We sell instruments and gifts to yacht owners, sail-training ships and maritime museums, who keep asking for a working telescope of the old seagoing kind.
We need a hand-held brass telescope that slides open for use and goes back in its tray afterwards.

1. Volume: 200 a year. Works cost: aim for 350 euros each, without large tooling bills.
2. Image: upright and the right way round, magnified 15 to 25 times, showing at least 15 m of width at 1 km.
3. Brightness: for daylight use. The beam reaching the eye must be at least 1.5 mm across.
4. Focus: from 20 m to the horizon, with one hand carrying and the other focusing.
5. Feel: the focusing movement takes 5 to 15 N and stays put when the telescope is pointed straight up.
6. Stowage: our trays are 600 mm long and 65 mm wide inside.
7. Length ready for use, everything extended: at most 850 mm.
8. Mass: at most 1.35 kg.
9. Abuse: people yank it open. It must take a 100 N pull at the end of its travel.
10. Sun and spray: a shield reaching at least 50 mm ahead of the front glass, which can be put away.
11. Covers: both end glasses covered in the tray, and the whole view free in use.
12. Environment: salt spray on deck, wiped dry afterwards; no immersion. The outside must keep its polish.
13. Cleaning: every glass surface can be reached, the front lens without tools.
14. Looks: traditional, with no fastenings visible from the side when closed.

The maker is a general instrument shop with milling, sheet cutting and bending, welding, soldering, turning, woodwork, painting and plating. It buys in castings, mouldings, springs, optics, leather, rubber goods and fasteners.

## Design

**An upright view that fits the tray**

Three needs pull against each other: 15 to 25 times, an upright image, and a 600 mm tray. The simplest upright telescope has a converging front lens and a diverging eye lens. Even at 15 times, with a 38 mm opening and about 450 mm between lenses, its field is only 38 / (15 x 450) = 0.0056, or under 6 m at 1 km. The brief wants 15 m, so that loses. Prisms would give the field, but the common pair steps the axis sideways and adds two glass blocks to mount squarely. I take a lens erector: straight, traditional, and made of cheap lenses.

The front lens is a cemented doublet, 40 mm across with 38 mm clear and a focal length of 477 mm. Two erector lenses of f 45 turn the image upright. A field lens of f 50 and an eye lens of f 25 present it. Together the four small lenses act as roughly a 24.6 mm eyepiece, so the power is 477 / 24.6 = 19, to be confirmed on the first instrument. The beam at the eye is 38 / 19.4 = 2.0 mm. A 10 mm field stop at the focus of the eye lens gives 10 / 25 / 19.4 = 0.0206, or 20 m at 1 km.

Cost settles the colour correction. Four plain lenses leave colour fringes, and making each an achromat means four more cemented pairs. Instead I order one special doublet with a flint strong enough to focus blue more than 1.5 mm behind red, which offsets the others. The four small ones are then stock 16 mm singles.

A longer doublet would be gentler, but 600 mm would add 123 mm to an extended length of 762 mm and break the 850 mm limit. Even at 762 mm something must telescope. One draw with a 210 mm stroke closes the instrument to 514 mm. Two or three draws would close shorter, but the tray doesn't ask for it, and each adds a slide with its own play and friction.

**A draw that focuses, holds and stops**

All four small lenses ride in the draw, so their spacing is fixed and the draw itself is the focuser. The horizon is sharp at 190 mm. Focusing to 20 m takes 477² / (20,000 - 477) = 12 mm more, which leaves 8 mm in hand.

The draw is 36 mm brass tube with a 0.6 mm wall. It runs in a coupling bored 36.1 mm and 51 mm long, so the play lets the eye end droop by about 0.5 mm at full stretch. Sprung brass fingers could hold the focus, but each has to be set by hand. I use a 10 mm band of felt, 1 mm thick in a 0.8 mm gap. At 0.04 MPa and a friction of 0.22 it gives pi x 36 x 10 x 0.04 x 0.22 = 10 N. The draw weighs about 4.3 N, so it should stay put upright.

The draw also pumps pi/4 x 36² x 210 = 214 cm³ of air. In a tight barrel holding about 600 cm³, that would pull back with some 27 N, well over the 15 N allowed. So air passes along the inside of the draw through rings of holes and a felt filter, and leaves at the sheltered eye end.

For the 100 N yank, a ring soldered to the draw's front end meets the coupling's inner end. The draw wall sees 100 / (pi x 35.4 x 0.6) = 1.5 MPa. The coupling is screwed into the brass collar right at that end. The collar is soldered to a rim over 2.5 mm, at 100 / (pi x 41.8 x 2.5) = 0.3 MPa, and six wood screws hold the rim, 17 N each. They go into end grain, which is the part of this path I trust least.

**Wood between two brass ends**

The barrel is mahogany, 55 mm outside and 42 mm inside over most of its length. A 1 mm brass tube over the same 331 mm would weigh about 480 g against 180 g of wood. With everything else unchanged, that puts the telescope near 1.5 kg. The 6.5 mm wall also gives the rear screws something to bite. At the front the bore narrows to 35 mm, leaving about 7 mm of wood for six short radial screws. Those sit under the closed shade, and the rear screws face the eye, so none shows from the side.

**Shade, covers and spray**

The shade slides 45 mm on the front mount, a 51 mm tube, and then stands 58 mm ahead of the glass. Pushed on one side of its rim it could wedge, so a soldered sleeve guides it over 39 mm. It would lock only at a friction of 39 / (2 x 27.75) = 0.7. Felt holds it too, and two slit tabs can be pressed in as the felt wears.

A push-on cap covers the front. It grips the nose of the lens cell, and the shade slides over it. At the eye a 10 mm brass disc swings across an 8 mm window, with an O-ring for friction.

Outside brass is polished and clear-lacquered. The draw and the front mount are slides, so lacquer would rub off; they stay bare and are waxed.

**Making 200 a year**

Dies and moulds don't pay at this number. The long thin pieces are drawn C260 tube, and the draw and shade are only faced to length. The draw's 0.6 mm wall is too thin to thread, so its threads go in turned rings soldered to the ends, each with a ledge to seat on. Most other brass is free-cutting C360, turned. The small lens cells and the shutter's rivet are ductile C260, because they are spun or peened. The shutter is laser-cut sheet. The barrel is drilled from both ends, turned and varnished. Lenses, wood screws and the O-ring are bought.

Soldering comes first, then polish, black and lacquer, then felt and glass. Both mounts are screwed to the barrel and the shade goes on from the front. The coupling slides onto the draw from the rear. The erector screws into the draw's front end; the eyepiece drops in at the back and is trapped by the eyecup. The draw goes into the barrel and the coupling is screwed home. The doublet in its cell goes in last, so that it comes out first.

**Against the brief**

1. Cost: not costed. Turned parts, drawn tube, four stock lenses and a single draw serve it; the special doublet works against it. Turning hours and a doublet price must be set against the 350 euros.
2. Image: upright; 19 times and 20 m at 1 km by calculation, met.
3. Beam: 2.0 mm against 1.5, met, though dim at dusk.
4. Focus: 190 to 202 mm of the 210 mm stroke, met if the doublet's focal length is no more than 1.6% over, which its order must state.
5. Feel: about 10 N by calculation. It rests on the felt's grade, so to be tested.
6. Tray: 514 mm long and 58 mm at the widest bead, in 600 by 65 mm, met.
7. Extended: 762 mm with shade and draw fully out, met.
8. Mass: my ceiling is 1.2 kg. About 1.0 kg of metal and glass and 0.18 kg of wood come under it and the 1.35 kg allowed, met by estimate; weigh the first one.
9. Pull: the brass and solder are lightly loaded. The end-grain screws are to be tested.
10. Shield: 58 mm against 50, met.
11. Covers: met. The open disc clears the window by only 0.08 mm, less than its pivot play, but the beam there is about 7 mm wide and stays free. The front cap can be lost, so it needs a cord, which isn't in the model yet.
12. Spray: lacquer and wax, to be tested. Felt wipes wax off the bare slides and salt then dulls them, so they need plating, or the buyer's word that re-waxing will do. There are no gaskets.
13. Cleaning: met. The front cell and its ring unscrew by hand, and every small cell unscrews.
14. Looks: the closed shade hides the front screws and the rear ones face the eye, met.

The plain lenses leave some softness at the edge of the field; a ray trace must show how much. The eye sits about 9 mm behind the eye cap, which is short for spectacles. Wood will move against its brass mounts with the weather. The 0.2 mm of play is 0.4% of the 48.9 mm tenon, and a few per cent more moisture can take that up, so the fit and the wood's sealing must be worked out before release. Put down outside its tray, the telescope can roll; a flat on the rim is still to be put to the buyer.

design.py (build123d, millimetres) builds the pieces and their assembly, and ends with product, the parts list, where each made piece names the folder of its shop programs. Its other words: bodies: what moves as one, the first standing still; joins: how the copies of a body hold; joints: a tree, each at 0 in the pose drawn; holds_by: the pair that keeps a setting, or hand, or load; stops: copies that meet at the end of a range; order: each copy with the way it comes from, and how far; show: about six seconds of the product at work; stands: false if it is held, hung or bolted down; comes_out: pulls right out; yearly: how many are made in a year; spec: the ratings, loads, sizes and flows of such a product; tolerances: datums, sizes and fits that matter, by piece.

FILE: design.py
"""Single-draw marine spyglass. Every piece is built about its own z axis, which points toward the eye."""
from math import copysign, cos, radians, sqrt

from build123d import *

# The grips of the objective cell and ring, coupling flange, carrier flange, eyecup and small cells are finely knurled but drawn plain
# The outside brass is polished and clear-lacquered against salt spray; the slides of the draw and the shade stay bare, and are waxed

# Stations along the closed telescope, from its front face
MOUTH_AT, SEAM_AT, BEAD_AT, WOOD_AT, RIM_AT, FLANGE_AT, EYECUP_AT, EYE_CAP_AT, LENGTH = 7, 87, 101, 109, 440, 480, 482, 505.5, 514
MOUNT_AT, TENON_AT, BAFFLE_AT, ERECTOR_AT = 17, 84, 118, 333
STROKE, FAR_FOCUS = 210, 190  # the draw's whole travel, and where the horizon is sharp

# Outside diameters
CAP_D, CAP_NECK_D, SHADE_BEAD_D, SHADE_D, BEAD_D, BARREL_D = 52, 51, 55.5, 54, 58, 55
COLLAR_D, FLANGE_D, EYECUP_D, NECK_D, EYE_BEAD_D, EYE_CAP_D = 42, 46, 50, 31, 36.5, 32.5

# Mouldings, along their own pieces
CAP_RIM_L, SHADE_BEAD_L, STEP_L, RIM_T = 3.5, 3, 3.4, 2.5
EYECUP_RIM_T, COVE_AT, COVE_R, EYE_BEAD = 2, 6.5, 14, (1.2, 4)

# Fits and ISO metric fine threads
PLAY, WOOD_PLAY, WALL, SLEEVE_WALL, EDGE = 0.1, 0.2, 0.8, 0.7, 0.2
LEDGE, LAP = 0.8, 3  # a soldered ring laps its tube, and seats on a ledge at the tube's end
PITCH, COUPLING_PITCH = 0.5, 0.75
CELL_THREAD, RING_THREAD, COUPLING_THREAD, CARRIER_THREAD = 49.5, 42, 39, 36
SMALL_THREAD, BUSH_THREAD, EYE_THREAD = 18, 32, 30
THREAD_L, NOSE_L, COUPLING_THREAD_L, RELIEF_L, RUN_OUT = 4, 3.5, 7, 1, 1
SPARE = 0.5  # an inside thread runs this far past the tip of its mate

# Barrel and mounts
MOUNT_D, MOUNT_BORE, SOCKET_D, FRONT_BORE, REAR_BORE, SPIGOT_L, RIM_SEAT_D = 51, 49, 49.1, 35, 42, 10, 43
FRONT_SCREW, REAR_SCREW, SCREW_COUNT = (1.6, 6), (2, 16), 6  # brass wood screws
FRONT_SCREW_AT, FRONT_SCREW_R, REAR_SCREW_R, FRONT_PILOT, REAR_PILOT = 98.5, 25.3, 24.25, (1.1, 6.5), (1.4, 14.5)

# Cap, shade and draw
CAP_L, CAP_LIFT, SLEEVE_LAP, LAND_L = 14.5, 90, 25, 2
DRAW_D, DRAW_WALL, STOP_RING_D, RING_LAP, REGISTER_D, REGISTER_L = 36, 0.6, 38, 5, 40.2, 4
BUSH_L, BUSH_RIM, EYECUP_SPIGOT_L, EYECUP_BORE = 8.5, 1, 6, 29.2
BUSH_GAP = 0.2  # the eyecup stands off the bush, so that its spigot clamps the eyepiece
SLIT, SLIT_TURN = 0.5, -30
TAB_FROM, TAB_ANGLE, SLIT_SAW_D, SAW_PAST, SAW_SHORT = 1.5, 50, 20, 0.3, 2  # the tabs, and the saw that parts them

# Liners of soft wool felt (SAE F-13), squeezed by a fifth to 0.04 MPa, hold the draw and the shade with 10 N and the cap with 8 N
FELT_T, FELT_GAP, LINER_ARC = 1, 0.8, 359
DRAW_LINER, SHADE_LINER, CAP_LINER = (20, 10), (2, 8), (6.5, 6)  # where each starts along its piece, and its width

# Optics: 19 times, with the exit pupil 9 mm clear of the eye cap; 12 mm more of the draw focuses from the horizon to 20 m
# The objective's flint is strong enough to cancel the colour of the four single lenses as well as the crown's
OBJECTIVE_D, APERTURE, CROWN_T, FLINT_T, OBJECTIVE_R = 40, 38, 5, 3, (230, -160, -1250)  # N-BK7 and F2, f 477
CELL_RIM_T, CELL_NOSE_BORE, CELL_GRIP_D, CELL_GRIP_L = 2, 46, 47.4, 4.5
CELL_FLOOR, CELL_LIP, CELL_SEAT, CELL_L, RING_L = 2.5, 3.7, 9.5, 14.5, 6  # from the mount's mouth
LENS_D, LENS_CLEAR, LENS_GRIP, ERECTOR_R, FIELD_R, EYE_R = 16, 14.8, 2, 23.3, 25.8, 12.9  # N-BK7, f 45, 50 and 25
LIP_T, LIP_L, SMALL_FLANGE_T, UNION_FLANGE_T, TUBE_D, TUBE_BORE = 0.4, 1, 2, 4, 20, 16.6
ERECTOR_L, CARRIER_WALL, STEADY_D, WEB = 62, 0.5, 34.6, 1.2
EYEPIECE_L, EYEPIECE_NOSE, EYEPIECE_FLANGE_T = 37.5, 6, 1.5
STOP_SEAT_D, STOP_TIGHT, STOP_L, STOP_CUP_D, RIB_L = 17.35, 0.05, 3, 15, 2  # the stops are pressed in, H7/h7
GLARE_AT, GLARE_D, FIELD_AT, FIELD_D = 44, 5, 11, 10  # from the front of their tubes

# The air that the draw pumps passes along its inside, through a felt filter and out at the eye end
VENTS, WEB_VENT, EYEPIECE_VENT = 6, (13.8, 4), (12.2, 2.5)  # pitch radius and size of the holes

# Eye shutter
BLADE_T, BLADE_PLAY, SLOT_W, EAR_R = 1, 0.05, 1.2, 2.75
PIVOT_D, RIVET_D, RIVET_HEAD_T, RIVET_SINK_D = 3, 2, 0.8, 3
CORD, CORD_GAP = 1, 0.8  # an O-ring, squeezed by a fifth, gives the shutter its friction
EYE_FACE_T, EYE_WINDOW, EYE_BLADE_D, EYE_PIVOT_R, EYE_TURN, EYE_SWING = 2, 8, 10, 10, -150, 54
LEVER, LEVER_SAW_D, LEVER_SAW_R = (8.5, 3), 12, 18.8

SHADE_AT = MOUTH_AT + LEDGE
SHADE_L, BAND_L, MOUNT_L, BARREL_L = SEAM_AT - SHADE_AT, BEAD_AT - SEAM_AT, WOOD_AT - LEDGE - MOUNT_AT, RIM_AT - TENON_AT
SHADE_BORE, SLEEVE_BORE, SHADE_TRAVEL = SHADE_D - 2 * SLEEVE_WALL, MOUNT_D + PLAY, SEAM_AT - SLEEVE_LAP - MOUNT_AT
CAP_BORE, DRAW_BORE = CAP_NECK_D - 2 * SLEEVE_WALL, DRAW_D - 2 * DRAW_WALL
CAP_SEAT_D, DRAW_GROOVE_D = CAP_BORE - 2 * FELT_GAP, DRAW_D + 2 * FELT_GAP
TAB_ROOT, SLIT_SAW_X = SHADE_D / 2 * cos(radians(TAB_ANGLE)), (SLEEVE_BORE + SLIT_SAW_D) / 2 - SAW_PAST
COUPLING_AT, SPIGOT_D = RIM_AT - SPIGOT_L, REAR_BORE - WOOD_PLAY
COLLAR_L, COUPLING_L, COUPLING_BORE = FLANGE_AT - COUPLING_AT, EYECUP_AT - LEDGE - COUPLING_AT, DRAW_D + PLAY
WAIST_D = COUPLING_BORE + 2 * SLEEVE_WALL
DRAW_AT = COUPLING_AT - STROKE - RING_LAP
DRAW_L = EYECUP_AT - BUSH_RIM - DRAW_AT
SOCKET_L = THREAD_L + SPARE
SOCKET_END = SOCKET_L + RUN_OUT
CARRIER_AT, HUB_D = DRAW_AT - SOCKET_END + THREAD_L, TUBE_D + PLAY + 2 * WALL
CARRIER_L, ERECTOR_TUBE_L = ERECTOR_AT - UNION_FLANGE_T - SOCKET_END - CARRIER_AT, ERECTOR_L - SOCKET_END
EYEPIECE_SEAT = -EYECUP_SPIGOT_L - EYEPIECE_FLANGE_T
EYEPIECE_AT = EYECUP_AT + EYEPIECE_SEAT - EYEPIECE_NOSE
NECK_L, EYE_CAP_L = EYE_CAP_AT - EYECUP_AT, LENGTH - EYE_CAP_AT
EYE_FACE = EYE_CAP_L - EYE_FACE_T
CELL_NOSE = LIP_L + SMALL_FLANGE_T
UNION_NOSE = LIP_L + THREAD_L + UNION_FLANGE_T
SHOULDER_L = BLADE_T + CORD_GAP
FRONT_SCREWS = [place * Rot(Y=90) for place in PolarLocations(FRONT_SCREW_R, SCREW_COUNT)]
REAR_SCREWS = list(PolarLocations(REAR_SCREW_R, SCREW_COUNT, 30))
DOWN = (Align.CENTER, Align.CENTER, Align.MAX)


def section(*corners):
    """Half section through (diameter, z) corners. A third number rounds the corner, or chamfers it if negative."""
    with BuildSketch(Plane.XZ) as half:
        with BuildLine():
            Polyline([(d / 2, z) for d, z, *_ in corners], close=True)
        make_face()
        for d, z, size in (c for c in corners if len(c) == 3):
            corner = half.vertices().sort_by_distance((d / 2, z))[0]
            fillet(corner, size) if size > 0 else chamfer(corner, -size)
    return half.sketch


def minor(d, pitch=PITCH):
    """The bore in which a thread is cut."""
    return d - pitch


def relief(d, pitch=PITCH):
    """The groove behind an outside thread, RELIEF_L wide."""
    return d - 1.6 * pitch


def male(d, shoulder, tip, pitch=PITCH):
    """Corners of a threaded spigot, from its shoulder through the relief to its chamfered tip."""
    end = shoulder + copysign(RELIEF_L, tip - shoulder)
    return [(relief(d, pitch), shoulder), (relief(d, pitch), end), (d, end), (d, tip, -0.7 * pitch)]


def female(d, mouth, end):
    """Corners of a threaded bore, from its mouth to the start of its run-out."""
    return [(d, mouth), (d, end), (minor(d), end)]


def sag(radius, d):
    return radius - copysign(sqrt(radius**2 - d**2 / 4), radius)


def make_barrel():
    tenon, shoulder, baffle = SOCKET_D - WOOD_PLAY, WOOD_AT - TENON_AT, BAFFLE_AT - TENON_AT
    with BuildPart() as barrel:
        revolve(section(
            (FRONT_BORE, 0), (tenon, 0, -0.5), (tenon, shoulder), (BARREL_D, shoulder), (BARREL_D, BARREL_L),
            (REAR_BORE, BARREL_L), (REAR_BORE, baffle), (FRONT_BORE, baffle)), Axis.Z)
        with Locations(*[Pos(Z=FRONT_SCREW_AT - TENON_AT) * place for place in FRONT_SCREWS]):
            Cylinder(FRONT_PILOT[0] / 2, FRONT_PILOT[1], align=DOWN, mode=Mode.SUBTRACT)  # pilot holes
        with Locations(*[Pos(Z=BARREL_L) * place for place in REAR_SCREWS]):
            Cylinder(REAR_PILOT[0] / 2, REAR_PILOT[1], align=DOWN, mode=Mode.SUBTRACT)  # pilot holes
    return barrel.part


def make_front_mount():
    """Drawn tube, on which the shade slides; its rear end is skimmed out for the barrel's tenon."""
    screw, socket = FRONT_SCREW[0], TENON_AT - MOUNT_AT
    with BuildPart() as mount:
        revolve(section(
            (MOUNT_D, 0, -0.3), (MOUNT_D, MOUNT_L), (SOCKET_D, MOUNT_L), (SOCKET_D, socket), (MOUNT_BORE, socket - 1),
            *female(CELL_THREAD, 0, SOCKET_L)[::-1]), Axis.Z)
        with Locations(*[Pos(Z=FRONT_SCREW_AT - MOUNT_AT) * place for place in FRONT_SCREWS]):
            CounterSinkHole(screw / 2 + PLAY, screw, 3, 90)
    return mount.part


def make_mount_bead():
    """A step and a double bead, soldered to the front mount."""
    length, bore = WOOD_AT - BEAD_AT, MOUNT_D + PLAY
    groove = (STEP_L + length) / 2
    with BuildPart() as bead:
        revolve(section(
            (bore, 0), (BARREL_D, 0, 0.4), (BARREL_D + 0.6, STEP_L), (BEAD_D, STEP_L, 1), (BEAD_D, groove - 0.5, 1),
            (BEAD_D - 1, groove), (BEAD_D, groove + 0.5, 1), (BEAD_D, length, 1),
            (SOCKET_D, length, -0.4), (SOCKET_D, length - LEDGE), (bore, length - LEDGE)), Axis.Z)
    return bead.part


def make_rear_mount():
    """The collar, with a spigot for the barrel and a shoulder for the rim."""
    seat = SPIGOT_L + RIM_T
    with BuildPart() as mount:
        revolve(section(
            (SPIGOT_D, 0, -0.3), (SPIGOT_D, seat), (RIM_SEAT_D, seat), (RIM_SEAT_D, seat + 0.5), (COLLAR_D, seat + 1),
            (COLLAR_D, COLLAR_L), (REGISTER_D, COLLAR_L, -EDGE),
            (REGISTER_D, COUPLING_THREAD_L), (COUPLING_THREAD, COUPLING_THREAD_L), (COUPLING_THREAD, 0)), Axis.Z)
    return mount.part


def make_rear_rim():
    bore, screw = SPIGOT_D + PLAY, REAR_SCREW[0]
    with BuildPart() as rim:
        revolve(section((bore, 0), (BEAD_D - 1, 0), (BEAD_D, 0.7, 0.8), (BEAD_D, RIM_T, 1.4), (bore, RIM_T)), Axis.Z)
        with Locations(*[Pos(Z=RIM_T) * place for place in REAR_SCREWS]):
            CounterSinkHole(screw / 2 + PLAY, screw, RIM_T, 90)
    return rim.part


def make_objective_cell():
    """Holds the doublet. Its nose stands out of the shade, with a knurled grip and a seat for the cap; its rim stops the shade."""
    front, rim_d, tail_d = WALL - MOUNT_AT, SHADE_BORE - 3 * PLAY, RING_THREAD + 2 * WALL
    with BuildPart() as cell:
        revolve(section(
            (CELL_NOSE_BORE, front, -EDGE), (CELL_GRIP_D, front, -EDGE), (CELL_GRIP_D, front + CELL_GRIP_L),
            (CAP_SEAT_D, front + CELL_GRIP_L + 1), (CAP_SEAT_D, -CELL_RIM_T), (rim_d, -CELL_RIM_T, -0.4), (rim_d, 0),
            *male(CELL_THREAD, 0, THREAD_L), (tail_d, THREAD_L), (tail_d, CELL_L),
            *female(RING_THREAD, CELL_L, CELL_SEAT + RELIEF_L), (minor(RING_THREAD), CELL_SEAT),
            (OBJECTIVE_D + PLAY, CELL_SEAT), (OBJECTIVE_D + PLAY, CELL_LIP), (APERTURE, CELL_LIP), (APERTURE, CELL_FLOOR, -0.6),
            (CELL_NOSE_BORE, CELL_FLOOR)), Axis.Z)
    return cell.part


def make_objective_ring():
    head, head_d = RING_L - SMALL_FLANGE_T, RING_THREAD + 2 * WALL
    with BuildPart() as ring:
        revolve(section(
            (APERTURE, 0), *male(RING_THREAD, head, 0)[::-1], (head_d, head, -EDGE), (head_d, RING_L, -EDGE),
            (OBJECTIVE_D, RING_L), (APERTURE, 1)), Axis.Z)
    return ring.part


def make_lens(d, thickness, front, back):  # bought
    """A lens with its front vertex at the origin; a radius of 0 is a flat."""
    with BuildPart() as lens:
        with BuildSketch(Plane.XZ) as half:
            with BuildLine():
                faces = [RadiusArc((0, z), (d / 2, z + sag(r, d)), -r) if r else Line((0, z), (d / 2, z))
                         for z, r in ((0, front), (thickness, back))]
                Line(faces[0] @ 0, faces[1] @ 0)
                Line(faces[0] @ 1, faces[1] @ 1)
            make_face()
            chamfer(half.vertices().group_by(Axis.X)[-1], EDGE)
        revolve(axis=Axis.Z)
    return lens.part


def make_small_lens(radius):
    """Plano-convex, LENS_GRIP thick where its cell holds it."""
    return make_lens(LENS_D, LENS_GRIP + sag(radius, LENS_CLEAR), 0, -radius)


def make_shade():
    """Drawn tube."""
    with BuildPart() as shade:
        revolve(section((SHADE_D, 0), (SHADE_D, SHADE_L, -EDGE), (SHADE_BORE, SHADE_L), (SHADE_BORE, 0)), Axis.Z)
    return shade.part


def make_shade_bead():
    """Soldered round the shade's mouth."""
    with BuildPart() as bead:
        revolve(section(
            (SHADE_BORE, 0, -EDGE), (SHADE_BEAD_D, 0, 1.1), (SHADE_BEAD_D, SHADE_BEAD_L, 0.5),
            (SHADE_D + PLAY, SHADE_BEAD_L), (SHADE_D + PLAY, LEDGE), (SHADE_BORE, LEDGE)), Axis.Z)
    return bead.part


def make_shade_sleeve():
    """Soldered into the shade, which it guides on its long spigot and on a land at its end.
    A T of slits leaves two tabs over the liner, to be pressed in when the felt wears."""
    spigot, land, (felt, _) = SHADE_BORE - PLAY, BAND_L - LAND_L, SHADE_LINER
    with BuildPart() as sleeve:
        revolve(section(
            (SLEEVE_BORE, -SLEEVE_LAP, -EDGE), (spigot, -SLEEVE_LAP, -EDGE), (spigot, 0), (SHADE_D, 0, -EDGE), (SHADE_D, BAND_L, -EDGE),
            (SLEEVE_BORE, BAND_L, -EDGE), (SLEEVE_BORE, land), (SHADE_BORE, land - 1), (SHADE_BORE, felt),
            (SLEEVE_BORE, felt - 1.2)), Axis.Z)
        with Locations((TAB_ROOT, 0, TAB_FROM)):
            Box(SHADE_D, SHADE_D, SLIT, align=(Align.MIN, Align.CENTER, Align.MAX), mode=Mode.SUBTRACT)
        with BuildSketch(Plane.XZ):
            with Locations((SLIT_SAW_X, (TAB_FROM + SAW_SHORT + BAND_L) / 2)):
                SlotCenterToCenter(BAND_L - TAB_FROM - SAW_SHORT, SLIT_SAW_D, rotation=90)
        extrude(amount=SLIT / 2, both=True, mode=Mode.SUBTRACT)
    return sleeve.part


def make_front_cap():
    """Pushes on over the objective cell's nose, and shuts on its edge."""
    lip, felt = CAP_SEAT_D + PLAY, sum(CAP_LINER)
    with BuildPart() as cap:
        revolve(section(
            (0, 0), (CAP_D, 0, 1.2), (CAP_D, CAP_RIM_L - 0.7, 1), (CAP_NECK_D, CAP_RIM_L), (CAP_NECK_D, CAP_L, -EDGE),
            (lip, CAP_L, -0.4), (lip, felt + 1), (CAP_BORE, felt), (CAP_BORE, WALL), (0, WALL)), Axis.Z)
    return cap.part


def make_liner(groove, width):
    """A strip of felt, glued round a groove and drawn at its free thickness."""
    with BuildPart() as liner:
        revolve(section((groove, 0), (groove, width), (groove - 2 * FELT_T, width), (groove - 2 * FELT_T, 0)), Axis.Z, LINER_ARC)
    return liner.part


def make_cap_liner():
    return make_liner(CAP_BORE, CAP_LINER[1])


def make_shade_liner():
    return make_liner(SHADE_BORE, SHADE_LINER[1])


def make_draw_liner():
    return make_liner(DRAW_GROOVE_D, DRAW_LINER[1])


def make_eye_shutter():
    """A disc on an arm, with a lever that stands out through the eye cap's side."""
    length, width = LEVER
    with BuildPart() as shutter:
        with BuildSketch():
            Circle(EYE_BLADE_D / 2)
            with Locations((EYE_PIVOT_R / 2, 0)):
                SlotCenterToCenter(EYE_PIVOT_R, 2 * EAR_R)
            with Locations(Location((EYE_PIVOT_R, 0), -EYE_SWING / 2) * Pos(X=length / 2)):
                SlotOverall(length, width)
        extrude(amount=BLADE_T)
        with Locations((EYE_PIVOT_R, 0, 0)):
            Hole(PIVOT_D / 2 + PLAY)
    return shutter.part


def make_eye_rivet(peened=True):
    """The shutter's pivot, with its shoulder at z = 0 and its tail peened flush into the cap, or still standing."""
    head_d, top, sink = 2 * EAR_R, -SHOULDER_L - RIVET_HEAD_T, (RIVET_SINK_D - RIVET_D) / 2
    end = EYE_FACE_T + sink * ((RIVET_SINK_D / RIVET_D + 1) * RIVET_SINK_D / RIVET_D - 2) / 3
    tail = [(RIVET_D, EYE_FACE_T - sink), (RIVET_SINK_D, EYE_FACE_T), (0, EYE_FACE_T)] if peened else [(RIVET_D, end), (0, end)]
    with BuildPart() as rivet:
        revolve(section(
            (0, top), (head_d, top, -EDGE), (head_d, -SHOULDER_L), (PIVOT_D, -SHOULDER_L), (PIVOT_D, 0), (RIVET_D, 0), *tail), Axis.Z)
    return rivet.part


def make_coupling_sleeve():
    """Guides the draw on two lands; the liner in the groove between them holds the focus."""
    a, b, belly = DRAW_LINER[0], sum(DRAW_LINER), DRAW_GROOVE_D + 2 * SLEEVE_WALL
    with BuildPart() as sleeve:
        revolve(section(
            (COUPLING_BORE, 0, -EDGE), (COUPLING_THREAD, 0, -0.5), (COUPLING_THREAD, COUPLING_THREAD_L - 1), (WAIST_D, COUPLING_THREAD_L),
            (WAIST_D, a - 2), (belly, a - 1), (belly, b + 1), (WAIST_D, b + 2), (WAIST_D, COUPLING_L), (COUPLING_BORE, COUPLING_L, -EDGE),
            (COUPLING_BORE, b + 1), (DRAW_GROOVE_D, b), (DRAW_GROOVE_D, a), (COUPLING_BORE, a - 1)), Axis.Z)
    return sleeve.part


def make_coupling_flange():
    """The grip by which the draw is unscrewed."""
    register, bore, back = REGISTER_D - PLAY, WAIST_D + PLAY, EYECUP_AT - FLANGE_AT
    with BuildPart() as flange:
        revolve(section(
            (bore, -REGISTER_L, -EDGE), (register, -REGISTER_L, -0.3), (register, 0),
            (FLANGE_D, 0, 0.7), (FLANGE_D, back, 0.7),
            (COUPLING_BORE + 2 * PLAY, back), (COUPLING_BORE + 2 * PLAY, back - LEDGE), (bore, back - LEDGE)), Axis.Z)
    return flange.part


def plain_tube(d, wall, length):
    with BuildPart() as tube:
        with BuildSketch():
            Circle(d / 2)
            Circle(d / 2 - wall, mode=Mode.SUBTRACT)
        extrude(amount=length)
    return tube.part


def make_draw_tube():  # hard-drawn to size
    return plain_tube(DRAW_D, DRAW_WALL, DRAW_L)


def make_stop_ring():
    with BuildPart() as ring:
        revolve(section(
            (STOP_RING_D, -SOCKET_END, -EDGE), (STOP_RING_D, RING_LAP), (DRAW_D + PLAY, RING_LAP), (DRAW_D + PLAY, 0),
            (minor(CARRIER_THREAD), 0), *female(CARRIER_THREAD, -SOCKET_END, -RUN_OUT)[::-1]), Axis.Z)
    return ring.part


def make_eye_bush():
    lap = DRAW_BORE - PLAY
    with BuildPart() as bush:
        revolve(section(
            (EYECUP_BORE, -BUSH_L), (lap, -BUSH_L, -0.3), (lap, -BUSH_RIM), (DRAW_D - PLAY, -BUSH_RIM), (DRAW_D - PLAY, -BUSH_GAP, -0.5),
            *female(BUSH_THREAD, -BUSH_GAP, -EYECUP_SPIGOT_L - SPARE), (minor(BUSH_THREAD), EYEPIECE_SEAT), (EYECUP_BORE, EYEPIECE_SEAT)), Axis.Z)
    return bush.part

def make_carrier_flange():
    """Screws into the stop ring, and sets how deep the erector lies in the draw."""
    front, rim_d, cup = -THREAD_L - SMALL_FLANGE_T, STOP_RING_D - 0.5, relief(CARRIER_THREAD) - 2 * WALL
    bore, socket = TUBE_D - 2 * CARRIER_WALL, TUBE_D + PLAY
    with BuildPart() as flange:
        revolve(section(
            (cup, front, -EDGE), (rim_d, front, -EDGE), (rim_d, -THREAD_L, -EDGE), *male(CARRIER_THREAD, -THREAD_L, 0),
            (HUB_D, 0), (HUB_D, LAP), (socket, LAP), (socket, 0), (bore, 0), (bore, -WEB), (cup, -WEB)), Axis.Z)
        with PolarLocations(WEB_VENT[0], VENTS):
            Hole(WEB_VENT[1] / 2)
    return flange.part


def make_erector_carrier():
    return plain_tube(TUBE_D, CARRIER_WALL, CARRIER_L)


def make_steady_ring():
    """Soldered to a tube's end and threaded for a cell. One at each end of the erector centres it in the draw's bore."""
    socket = TUBE_D + PLAY
    with BuildPart() as ring:
        revolve(section(
            (socket, -LAP), (HUB_D, -LAP), (HUB_D, 0), (STEADY_D, 0, -0.3), (STEADY_D, WEB, -0.3), (TUBE_D, WEB), (TUBE_D, SOCKET_END),
            *female(SMALL_THREAD, SOCKET_END, RUN_OUT), (minor(SMALL_THREAD), 0), (socket, 0)), Axis.Z)
        with PolarLocations(WEB_VENT[0], VENTS):
            Hole(WEB_VENT[1] / 2)
    return ring.part


def stop_seat(face, way):
    """Corners of a bore as a stop goes down it: clear, then a seat only as long as the stop, then a rib at z = face."""
    clear, rib = minor(SMALL_THREAD), face + way * RIB_L
    return [(clear, face - way * (STOP_L + 0.5)), (STOP_SEAT_D, face - way * STOP_L), (STOP_SEAT_D, face),
            (TUBE_BORE, face), (TUBE_BORE, rib), (clear, rib)]


def make_erector_tube():
    with BuildPart() as tube:
        revolve(section(
            (TUBE_D, 0), (TUBE_D, ERECTOR_TUBE_L), (minor(SMALL_THREAD), ERECTOR_TUBE_L), *stop_seat(GLARE_AT, -1),
            *female(SMALL_THREAD, 0, SOCKET_L)[::-1]), Axis.Z)
    return tube.part


def make_eyepiece_tube():
    flange, back = minor(BUSH_THREAD) - PLAY, EYEPIECE_NOSE + EYEPIECE_FLANGE_T
    with BuildPart() as tube:
        revolve(section(
            (TUBE_D, 0), (TUBE_D, EYEPIECE_NOSE), (flange, EYEPIECE_NOSE, -EDGE), (flange, back, -EDGE), (TUBE_D, back), (TUBE_D, EYEPIECE_L),
            *female(SMALL_THREAD, EYEPIECE_L, EYEPIECE_L - SOCKET_L), *stop_seat(FIELD_AT, 1)[::-1],
            *female(SMALL_THREAD, 0, SOCKET_L)[::-1]), Axis.Z)
        with PolarLocations(EYEPIECE_VENT[0], VENTS):
            Hole(EYEPIECE_VENT[1] / 2)
    return tube.part


def make_air_filter():  # a felt washer over the eyepiece's air holes
    d = EYECUP_BORE - 2 * PLAY
    return plain_tube(d, (d - TUBE_D) / 2, FELT_T)


def make_stop(opening):
    d = STOP_SEAT_D + STOP_TIGHT
    with BuildPart() as stop:
        revolve(section((opening, 0), (d, 0, -EDGE), (d, STOP_L), (STOP_CUP_D, STOP_L), (STOP_CUP_D, WALL), (opening, WALL)), Axis.Z)
    return stop.part


def make_glare_stop():
    return make_stop(GLARE_D)


def make_field_stop():
    return make_stop(FIELD_D)


def make_lens_cell(union=False, spun=True):
    """A cell with its lip at z = 0, spun over the lens or still standing. The union has a second thread, ahead of its flange."""
    seat = LENS_D + PLAY
    lip_d = seat + 2 * LIP_T
    front, back = (LIP_L + THREAD_L, UNION_NOSE) if union else (LIP_L, CELL_NOSE)
    standing = LIP_T * ((lip_d**2 - LENS_CLEAR**2) / (lip_d**2 - seat**2) - 1)
    lip = [(seat, LIP_T), (LENS_CLEAR, LIP_T), (LENS_CLEAR, 0), (lip_d, 0)] if spun else [(seat, -standing), (lip_d, -standing)]
    with BuildPart() as cell:
        revolve(section(
            *lip, (lip_d, LIP_L), *(male(SMALL_THREAD, front, LIP_L)[::-1] if union else []), (TUBE_D, front, -EDGE), (TUBE_D, back),
            *male(SMALL_THREAD, back, back + THREAD_L), (LENS_D, back + THREAD_L), (LENS_CLEAR, back + THREAD_L - 2),
            (LENS_CLEAR, LIP_T + LENS_GRIP), (seat, LIP_T + LENS_GRIP)), Axis.Z)
    return cell.part


def make_union_cell(spun=True):
    return make_lens_cell(True, spun)


def make_eyecup():
    """Its knurled rim is the grip by which it is screwed into the draw, and held while the eye cap goes on."""
    end, nose_bore = NECK_L + NOSE_L, relief(EYE_THREAD) - 2 * WALL
    with BuildPart() as eyecup:
        revolve(section(
            (EYECUP_BORE, -EYECUP_SPIGOT_L), *male(BUSH_THREAD, 0, -EYECUP_SPIGOT_L)[::-1],
            (EYECUP_D, 0, 1), (EYECUP_D, EYECUP_RIM_T, 1), (NECK_D, COVE_AT, COVE_R), (NECK_D, NECK_L),  # flange and cove
            *male(EYE_THREAD, NECK_L, end), (nose_bore, end), (nose_bore, NECK_L - 1), (EYECUP_BORE, NECK_L - 2)), Axis.Z)
    return eyecup.part


def make_eye_cap():
    step, groove = EYE_BEAD
    with BuildPart() as cap:
        revolve(section(
            (EYE_CAP_D + 1, 0, 0.5), (EYE_CAP_D + 1, step), (EYE_BEAD_D, step, 1.3), (EYE_BEAD_D, groove, 1.3),  # step and bead
            (EYE_CAP_D - 1, groove), (EYE_CAP_D - 1, groove + 0.6), (EYE_CAP_D, groove + 1.3, 1), (EYE_CAP_D, EYE_CAP_L, 1.8),
            (EYE_WINDOW, EYE_CAP_L, -0.8), (EYE_WINDOW, EYE_FACE), (minor(EYE_THREAD), EYE_FACE),
            *female(EYE_THREAD, 0, SOCKET_L)[::-1]), Axis.Z)
        with Locations((LEVER_SAW_R, 0, EYE_FACE)):
            Cylinder(LEVER_SAW_D / 2, SLOT_W, align=DOWN, mode=Mode.SUBTRACT)  # the lever's slot
        with Locations((EYE_PIVOT_R, 0, EYE_CAP_L)):
            CounterSinkHole((RIVET_D + PLAY) / 2, RIVET_SINK_D / 2, EYE_FACE_T, 90)
    return cap.part


def make_wood_screw(d, length):  # bought
    with BuildPart() as screw:
        revolve(section((0, 0), (2 * d, 0), (d, -d / 2), (d, 1.2 * d - length), (d / 10, -length), (0, -length)), Axis.Z)
        Box(2 * d, d / 4, d / 4, align=DOWN, mode=Mode.SUBTRACT)
    return screw.part


def make_friction_ring():  # bought
    with BuildPart() as ring:
        Torus((PIVOT_D + CORD) / 2, CORD / 2)
    return ring.part


def at(station, turn=0, off=0, flip=False):
    """A place on the telescope's axis, turned about it from the top toward the viewer, then moved off it."""
    axis = Plane((0, 0, BEAD_D / 2), x_dir=(0, 0, 1), z_dir=(1, 0, 0)).location
    return axis * Location((0, 0, station), (0, 0, turn)) * Location((off, 0, 0), (180 * flip, 0, 0))


CROWN_AT = MOUNT_AT + CELL_LIP - sag(OBJECTIVE_R[0], APERTURE)
RING_AT = CROWN_AT + CROWN_T + FLINT_T + sag(OBJECTIVE_R[2], APERTURE)
UNION, RELAY = at(ERECTOR_AT - UNION_NOSE), at(ERECTOR_AT + ERECTOR_L + CELL_NOSE, flip=True)
FIELD, EYE = at(EYEPIECE_AT - CELL_NOSE), at(EYEPIECE_AT + EYEPIECE_L + CELL_NOSE, flip=True)
# Both erector lenses turn their flat to the objective, the field and eye lens theirs to the eye
FLAT_OUT, CURVE_OUT = Pos(Z=LIP_T), Pos(Z=LIP_T + LENS_GRIP) * Rot(X=180)
EYE_PIVOT = at(EYE_CAP_AT + EYE_FACE, EYE_TURN, EYE_PIVOT_R)

if __name__ == "__main__":
    front_screw, rear_screw = make_wood_screw(*FRONT_SCREW), make_wood_screw(*REAR_SCREW)
    steady, cell, erector_lens = make_steady_ring(), make_lens_cell(), make_small_lens(ERECTOR_R)
    assembly = Compound(children=[
        at(TENON_AT) * make_barrel(),  # Barrel-1
        at(MOUNT_AT) * make_front_mount(),  # Front mount-1
        at(BEAD_AT) * make_mount_bead(),  # Mount bead-1
        at(COUPLING_AT) * make_rear_mount(),  # Rear mount-1
        at(RIM_AT) * make_rear_rim(),  # Rear rim-1
        *[at(FRONT_SCREW_AT) * place * front_screw for place in FRONT_SCREWS],  # Front screw
        *[at(RIM_AT + RIM_T) * place * rear_screw for place in REAR_SCREWS],  # Rear screw
        at(MOUNT_AT) * make_objective_cell(),  # Objective cell-1
        at(CROWN_AT) * make_lens(OBJECTIVE_D, CROWN_T, *OBJECTIVE_R[:2]),  # Crown lens-1
        at(CROWN_AT + CROWN_T) * make_lens(OBJECTIVE_D, FLINT_T, *OBJECTIVE_R[1:]),  # Flint lens-1
        at(RING_AT) * make_objective_ring(),  # Objective ring-1
        at(SHADE_AT) * make_shade(),  # Shade-1
        at(MOUTH_AT) * make_shade_bead(),  # Shade bead-1
        at(SEAM_AT, SLIT_TURN) * make_shade_sleeve(),  # Shade sleeve-1
        at(SEAM_AT + SHADE_LINER[0], SLIT_TURN) * make_shade_liner(),  # Shade liner-1
        at(0) * make_front_cap(),  # Front cap-1
        at(CAP_LINER[0]) * make_cap_liner(),  # Cap liner-1
        at(COUPLING_AT + DRAW_LINER[0]) * make_draw_liner(),  # Draw liner-1
        at(COUPLING_AT) * make_coupling_sleeve(),  # Coupling sleeve-1
        at(FLANGE_AT) * make_coupling_flange(),  # Coupling flange-1
        at(DRAW_AT) * make_draw_tube(),  # Draw tube-1
        at(DRAW_AT) * make_stop_ring(),  # Stop ring-1
        at(EYECUP_AT) * make_eye_bush(),  # Eye bush-1
        at(CARRIER_AT) * make_carrier_flange(),  # Carrier flange-1
        at(CARRIER_AT) * make_erector_carrier(),  # Erector carrier-1
        *[at(station) * steady for station in (CARRIER_AT + CARRIER_L, ERECTOR_AT + ERECTOR_TUBE_L)],  # Steady ring
        at(ERECTOR_AT) * make_erector_tube(),  # Erector tube-1
        at(ERECTOR_AT + GLARE_AT) * make_glare_stop(),  # Glare stop-1
        at(EYEPIECE_AT) * make_eyepiece_tube(),  # Eyepiece tube-1
        at(EYEPIECE_AT + FIELD_AT, flip=True) * make_field_stop(),  # Field stop-1
        at(EYECUP_AT - EYECUP_SPIGOT_L) * make_air_filter(),  # Air filter-1
        UNION * make_union_cell(),  # Union cell-1
        *[place * cell for place in (RELAY, FIELD, EYE)],  # Lens cell
        *[place * erector_lens for place in (UNION * FLAT_OUT, RELAY * CURVE_OUT)],  # Erector lens
        FIELD * CURVE_OUT * make_small_lens(FIELD_R),  # Field lens-1
        EYE * FLAT_OUT * make_small_lens(EYE_R),  # Eye lens-1
        at(EYECUP_AT) * make_eyecup(),  # Eyecup-1
        at(EYE_CAP_AT, EYE_TURN) * make_eye_cap(),  # Eye cap-1
        at(EYE_CAP_AT + EYE_FACE - BLADE_PLAY - BLADE_T, EYE_TURN) * make_eye_shutter(),  # Eye shutter-1
        EYE_PIVOT * make_eye_rivet(),  # Eye rivet-1
        EYE_PIVOT * Pos(Z=CORD_GAP / 2 - SHOULDER_L) * make_friction_ring(),  # Friction ring-1
    ])


def thread(d, start, end, is_male, pitch=PITCH):
    return {"male": is_male, "d": d, "pitch": pitch, "from": [0, 0, start], "to": [0, 0, end]}


def made(name, *threads, material="brass C360", finish="brass", **more):
    return {name: {"folder": name.lower().replace(" ", "_"), "material": material, "finish": finish, "threads": list(threads), **more}}


def glass(name, bought):
    return {name: {"bought": bought, "material": "glass", "finish": "clear"}}


def put(*copies, way=1, travel=15):
    return {"put": list(copies), "from": [way, 0, 0], "travel": travel}


def group(name, first, *steps):
    return {"group": name, "steps": [{"put": [first]}, *steps]}


def direction(place):
    return tuple(place.z_axis.direction)


BLACK, ALONG = "blackened brass", [1, 0, 0]
CELLS = {"Union cell-1": "Erector lens-1", "Lens cell-1": "Erector lens-2", "Lens cell-2": "Field lens-1", "Lens cell-3": "Eye lens-1"}
LEVER_WAY = at(0, EYE_TURN - EYE_SWING / 2).x_axis.direction
FELT = {"material": "felt", "finish": "black felt"}
ACHROMAT = "cemented achromat 40 mm, f 477, N-BK7 crown and F2 flint, over-corrected for an erecting eyepiece"

product = {
    "name": "Single-draw marine spyglass",
    "yearly": 200,
    "stands": False,  # it is used in the hand; put down, it lies on its bead and rim, and can roll
    "pieces": {
        **made("Barrel", material="mahogany", finish="mahogany", inside="black paint"),
        **made("Front mount", thread(CELL_THREAD, 0, SOCKET_L, False), material="brass C260", inside=BLACK),
        **made("Mount bead"),
        **made("Rear mount", thread(COUPLING_THREAD, COUPLING_THREAD_L, 0, False, COUPLING_PITCH)),
        **made("Rear rim"),
        **made("Objective cell", thread(CELL_THREAD, THREAD_L, RELIEF_L, True), thread(RING_THREAD, CELL_L, CELL_SEAT + RELIEF_L, False), inside=BLACK),
        **made("Objective ring", thread(RING_THREAD, 0, RING_L - SMALL_FLANGE_T - RELIEF_L, True), finish=BLACK),
        **made("Shade", material="brass C260", inside=BLACK),
        **made("Shade bead"),
        **made("Shade sleeve"),
        **made("Shade liner", **FELT),
        **made("Front cap"),
        **made("Cap liner", **FELT),
        **made("Coupling sleeve", thread(COUPLING_THREAD, 0, COUPLING_THREAD_L - 1, True, COUPLING_PITCH)),
        **made("Draw liner", **FELT),
        **made("Coupling flange"),
        **made("Draw tube", material="brass C260", inside=BLACK),
        **made("Stop ring", thread(CARRIER_THREAD, -SOCKET_END, -RUN_OUT, False)),
        **made("Eye bush", thread(BUSH_THREAD, -BUSH_GAP, -EYECUP_SPIGOT_L - SPARE, False)),
        **made("Carrier flange", thread(CARRIER_THREAD, 0, RELIEF_L - THREAD_L, True), finish=BLACK),
        **made("Erector carrier", material="brass C260", finish=BLACK),
        **made("Steady ring", thread(SMALL_THREAD, SOCKET_END, RUN_OUT, False), finish=BLACK),
        **made("Erector tube", thread(SMALL_THREAD, 0, SOCKET_L, False), finish=BLACK),
        **made("Eyepiece tube", thread(SMALL_THREAD, 0, SOCKET_L, False), thread(SMALL_THREAD, EYEPIECE_L, EYEPIECE_L - SOCKET_L, False), finish=BLACK),
        **made("Air filter", **FELT),
        **made("Glare stop", finish=BLACK),
        **made("Field stop", finish=BLACK),
        **made("Union cell", thread(SMALL_THREAD, LIP_L, LIP_L + THREAD_L - RELIEF_L, True),
               thread(SMALL_THREAD, UNION_NOSE + THREAD_L, UNION_NOSE + RELIEF_L, True), material="brass C260", finish=BLACK, set=True),
        **made("Lens cell", thread(SMALL_THREAD, CELL_NOSE + THREAD_L, CELL_NOSE + RELIEF_L, True), material="brass C260", finish=BLACK, set=True),
        **made("Eyecup", thread(BUSH_THREAD, -EYECUP_SPIGOT_L, -RELIEF_L, True), thread(EYE_THREAD, NECK_L + NOSE_L, NECK_L + RELIEF_L, True)),
        **made("Eye cap", thread(EYE_THREAD, 0, SOCKET_L, False)),
        **made("Eye shutter", material="brass C260"),
        **made("Eye rivet", material="brass C260", set=True),
        **glass("Crown lens", ACHROMAT),
        **glass("Flint lens", ACHROMAT),
        **glass("Erector lens", "plano-convex lens 16 mm, f 45, N-BK7"),
        **glass("Field lens", "plano-convex lens 16 mm, f 50, N-BK7"),
        **glass("Eye lens", "plano-convex lens 16 mm, f 25, N-BK7"),
        "Front screw": {"bought": "WOOD {}x{}".format(*FRONT_SCREW), "material": "brass", "finish": "brass"},
        "Rear screw": {"bought": "WOOD {}x{}".format(*REAR_SCREW), "material": "brass", "finish": "brass"},
        "Friction ring": {"bought": f"ORING {PIVOT_D}x{CORD}", "material": "rubber EPDM", "finish": "black rubber"},
    },
    "bodies": {
        "barrel": ["Barrel-1"],
        "shade": ["Shade-1", "Shade bead-1", "Shade sleeve-1", "Shade liner-1"],
        "cap": ["Front cap-1", "Cap liner-1"],
        "draw": ["Draw tube-1", "Stop ring-1", "Eye bush-1", "Carrier flange-1", "Erector carrier-1", "Steady ring-1", "Steady ring-2",
                 "Erector tube-1", "Glare stop-1", "Eyepiece tube-1", "Field stop-1", "Air filter-1", *CELLS, *CELLS.values(),
                 "Eyecup-1", "Eye cap-1", "Eye rivet-1", "Friction ring-1"],
        "eye shutter": ["Eye shutter-1"],
    },
    "joins": [
        ["Mount bead-1", "Front mount-1", "solder"], ["Rear rim-1", "Rear mount-1", "solder"],  # soft solder, on a mandrel, before any felt or glass
        ["Shade bead-1", "Shade-1", "solder"], ["Shade sleeve-1", "Shade-1", "solder"], ["Coupling flange-1", "Coupling sleeve-1", "solder"],
        ["Stop ring-1", "Draw tube-1", "solder"], ["Eye bush-1", "Draw tube-1", "solder"], ["Carrier flange-1", "Erector carrier-1", "solder"],
        ["Steady ring-1", "Erector carrier-1", "solder"], ["Steady ring-2", "Erector tube-1", "solder"],
        ["Glare stop-1", "Erector tube-1", "press"], ["Field stop-1", "Eyepiece tube-1", "press"],
        ["Draw liner-1", "Coupling sleeve-1", "glue"], ["Shade liner-1", "Shade sleeve-1", "glue"], ["Cap liner-1", "Front cap-1", "glue"],
        ["Air filter-1", "Eyepiece tube-1", "glue"], ["Eye rivet-1", "Eye cap-1", "stake"],
    ],
    "joints": [
        {"name": "draw", "type": "turn-slide", "on": "barrel", "moves": "draw", "at": tuple(at(FLANGE_AT).position), "axis": ALONG,
         "range": {"slide": [0, STROKE]}, "holds_by": ["Draw liner-1", "Draw tube-1"]},
        {"name": "shade", "type": "turn-slide", "on": "barrel", "moves": "shade", "at": tuple(at(SEAM_AT).position), "axis": [-1, 0, 0],
         "range": {"slide": [0, SHADE_TRAVEL]}, "holds_by": ["Shade liner-1", "Front mount-1"]},
        {"name": "cap", "type": "turn-slide", "on": "barrel", "moves": "cap", "at": tuple(at(MOUTH_AT).position), "axis": [-1, 0, 0],
         "range": {"slide": [0, CAP_LIFT]}, "holds_by": ["Cap liner-1", "Objective cell-1"], "comes_out": True},
        {"name": "eye shutter", "type": "hinge", "on": "draw", "moves": "eye shutter", "at": tuple(EYE_PIVOT.position), "axis": ALONG,
         "range": [0, EYE_SWING], "holds_by": ["Friction ring-1", "Eye shutter-1"]},
    ],
    "stops": [
        {"joint": "draw.slide", "at": 0, "between": ["Eyecup-1", "Coupling flange-1"]},
        {"joint": "draw.slide", "at": STROKE, "between": ["Stop ring-1", "Coupling sleeve-1"]},
        {"joint": "shade.slide", "at": 0, "between": ["Shade sleeve-1", "Mount bead-1"]},
        {"joint": "shade.slide", "at": SHADE_TRAVEL, "between": ["Shade sleeve-1", "Objective cell-1"]},
        {"joint": "cap.slide", "at": 0, "between": ["Front cap-1", "Objective cell-1"]},
        *[{"joint": "eye shutter", "at": end, "between": ["Eye shutter-1", "Eye cap-1"]} for end in (0, EYE_SWING)],
    ],

    "order": [
        {"put": ["Barrel-1"]},
        group("front mount", "Front mount-1", put("Mount bead-1")), put("@front mount", way=-1, travel=30),
        group("rear mount", "Rear mount-1", put("Rear rim-1", way=-1)), put("@rear mount"),
        *[{"put": [f"Front screw-{k}"], "from": direction(at(0) * place), "travel": 10} for k, place in enumerate(FRONT_SCREWS, 1)],
        put(*[f"Rear screw-{k + 1}" for k in range(SCREW_COUNT)], travel=20),
        group("shade", "Shade-1", put("Shade bead-1", way=-1), put("Shade sleeve-1", travel=30), put("Shade liner-1")),
        put("@shade", way=-1, travel=90),
        group("draw", "Draw tube-1", put("Stop ring-1", way=-1), put("Eye bush-1"),
              group("coupling", "Coupling sleeve-1", put("Coupling flange-1"), put("Draw liner-1", way=-1, travel=35)), put("@coupling", travel=60),
              group("carrier", "Erector carrier-1", put("Carrier flange-1", way=-1), put("Steady ring-1")),
              group("union", "Union cell-1", put("Erector lens-1", way=-1)),
              group("relay", "Lens cell-1", put("Erector lens-2")),
              group("erector", "Erector tube-1", put("Steady ring-2"), put("Glare stop-1", travel=30), put("@union", way=-1), put("@relay"),
                    put("@carrier", way=-1)),
              put("@erector", way=-1, travel=225),
              group("field", "Lens cell-2", put("Field lens-1", way=-1)),
              group("eye", "Lens cell-3", put("Eye lens-1")),
              group("eyepiece", "Eyepiece tube-1", put("Field stop-1", way=-1), put("Air filter-1", travel=35), put("@field", way=-1), put("@eye")),
              put("@eyepiece", travel=20), put("Eyecup-1", travel=40),
              group("eye cap", "Eye cap-1", {"put": ["Eye shutter-1"], "path": [tuple(-5 * LEVER_WAY), [-10, 0, 0]]},
                    put("Friction ring-1", way=-1), put("Eye rivet-1", way=-1)),
              put("@eye cap")),
        put("@draw", travel=280),
        group("objective", "Objective cell-1", put("Crown lens-1", "Flint lens-1"), put("Objective ring-1")),
        put("@objective", way=-1, travel=30),  # last in but for the cap, and first out after it, for cleaning
        group("cap", "Front cap-1", put("Cap liner-1")), put("@cap", way=-1, travel=20),
    ],
    "show": [
        {"move": {"cap.slide": CAP_LIFT, "eye shutter": EYE_SWING}, "seconds": 1},
        {"move": {"shade.slide": SHADE_TRAVEL}, "seconds": 1},
        {"move": {"draw.slide": STROKE}, "seconds": 1.5},
        {"move": {"draw.slide": FAR_FOCUS}, "seconds": 1},
        {"move": {"draw.slide": 0, "shade.slide": 0}, "seconds": 1.5},
        {"move": {"cap.slide": 0, "eye shutter": 0}, "seconds": 0.8},
    ],
    "tolerances": {name: {"features": [{"at": [d / 2, 0, z], "size": size}]} for name, d, z, size in (
        ("Erector tube", STOP_SEAT_D, GLARE_AT + STOP_L / 2, "H7"), ("Glare stop", STOP_SEAT_D + STOP_TIGHT, STOP_L / 2, "h7"),
        ("Eyepiece tube", STOP_SEAT_D, FIELD_AT - STOP_L / 2, "H7"), ("Field stop", STOP_SEAT_D + STOP_TIGHT, STOP_L / 2, "h7"))},
    "spec": {
        "size": [LENGTH, BEAD_D, BEAD_D],
        "grams": 1200,  # at most
        "loads": [{"joint": "draw.slide", "newtons": 100}],
    },
}
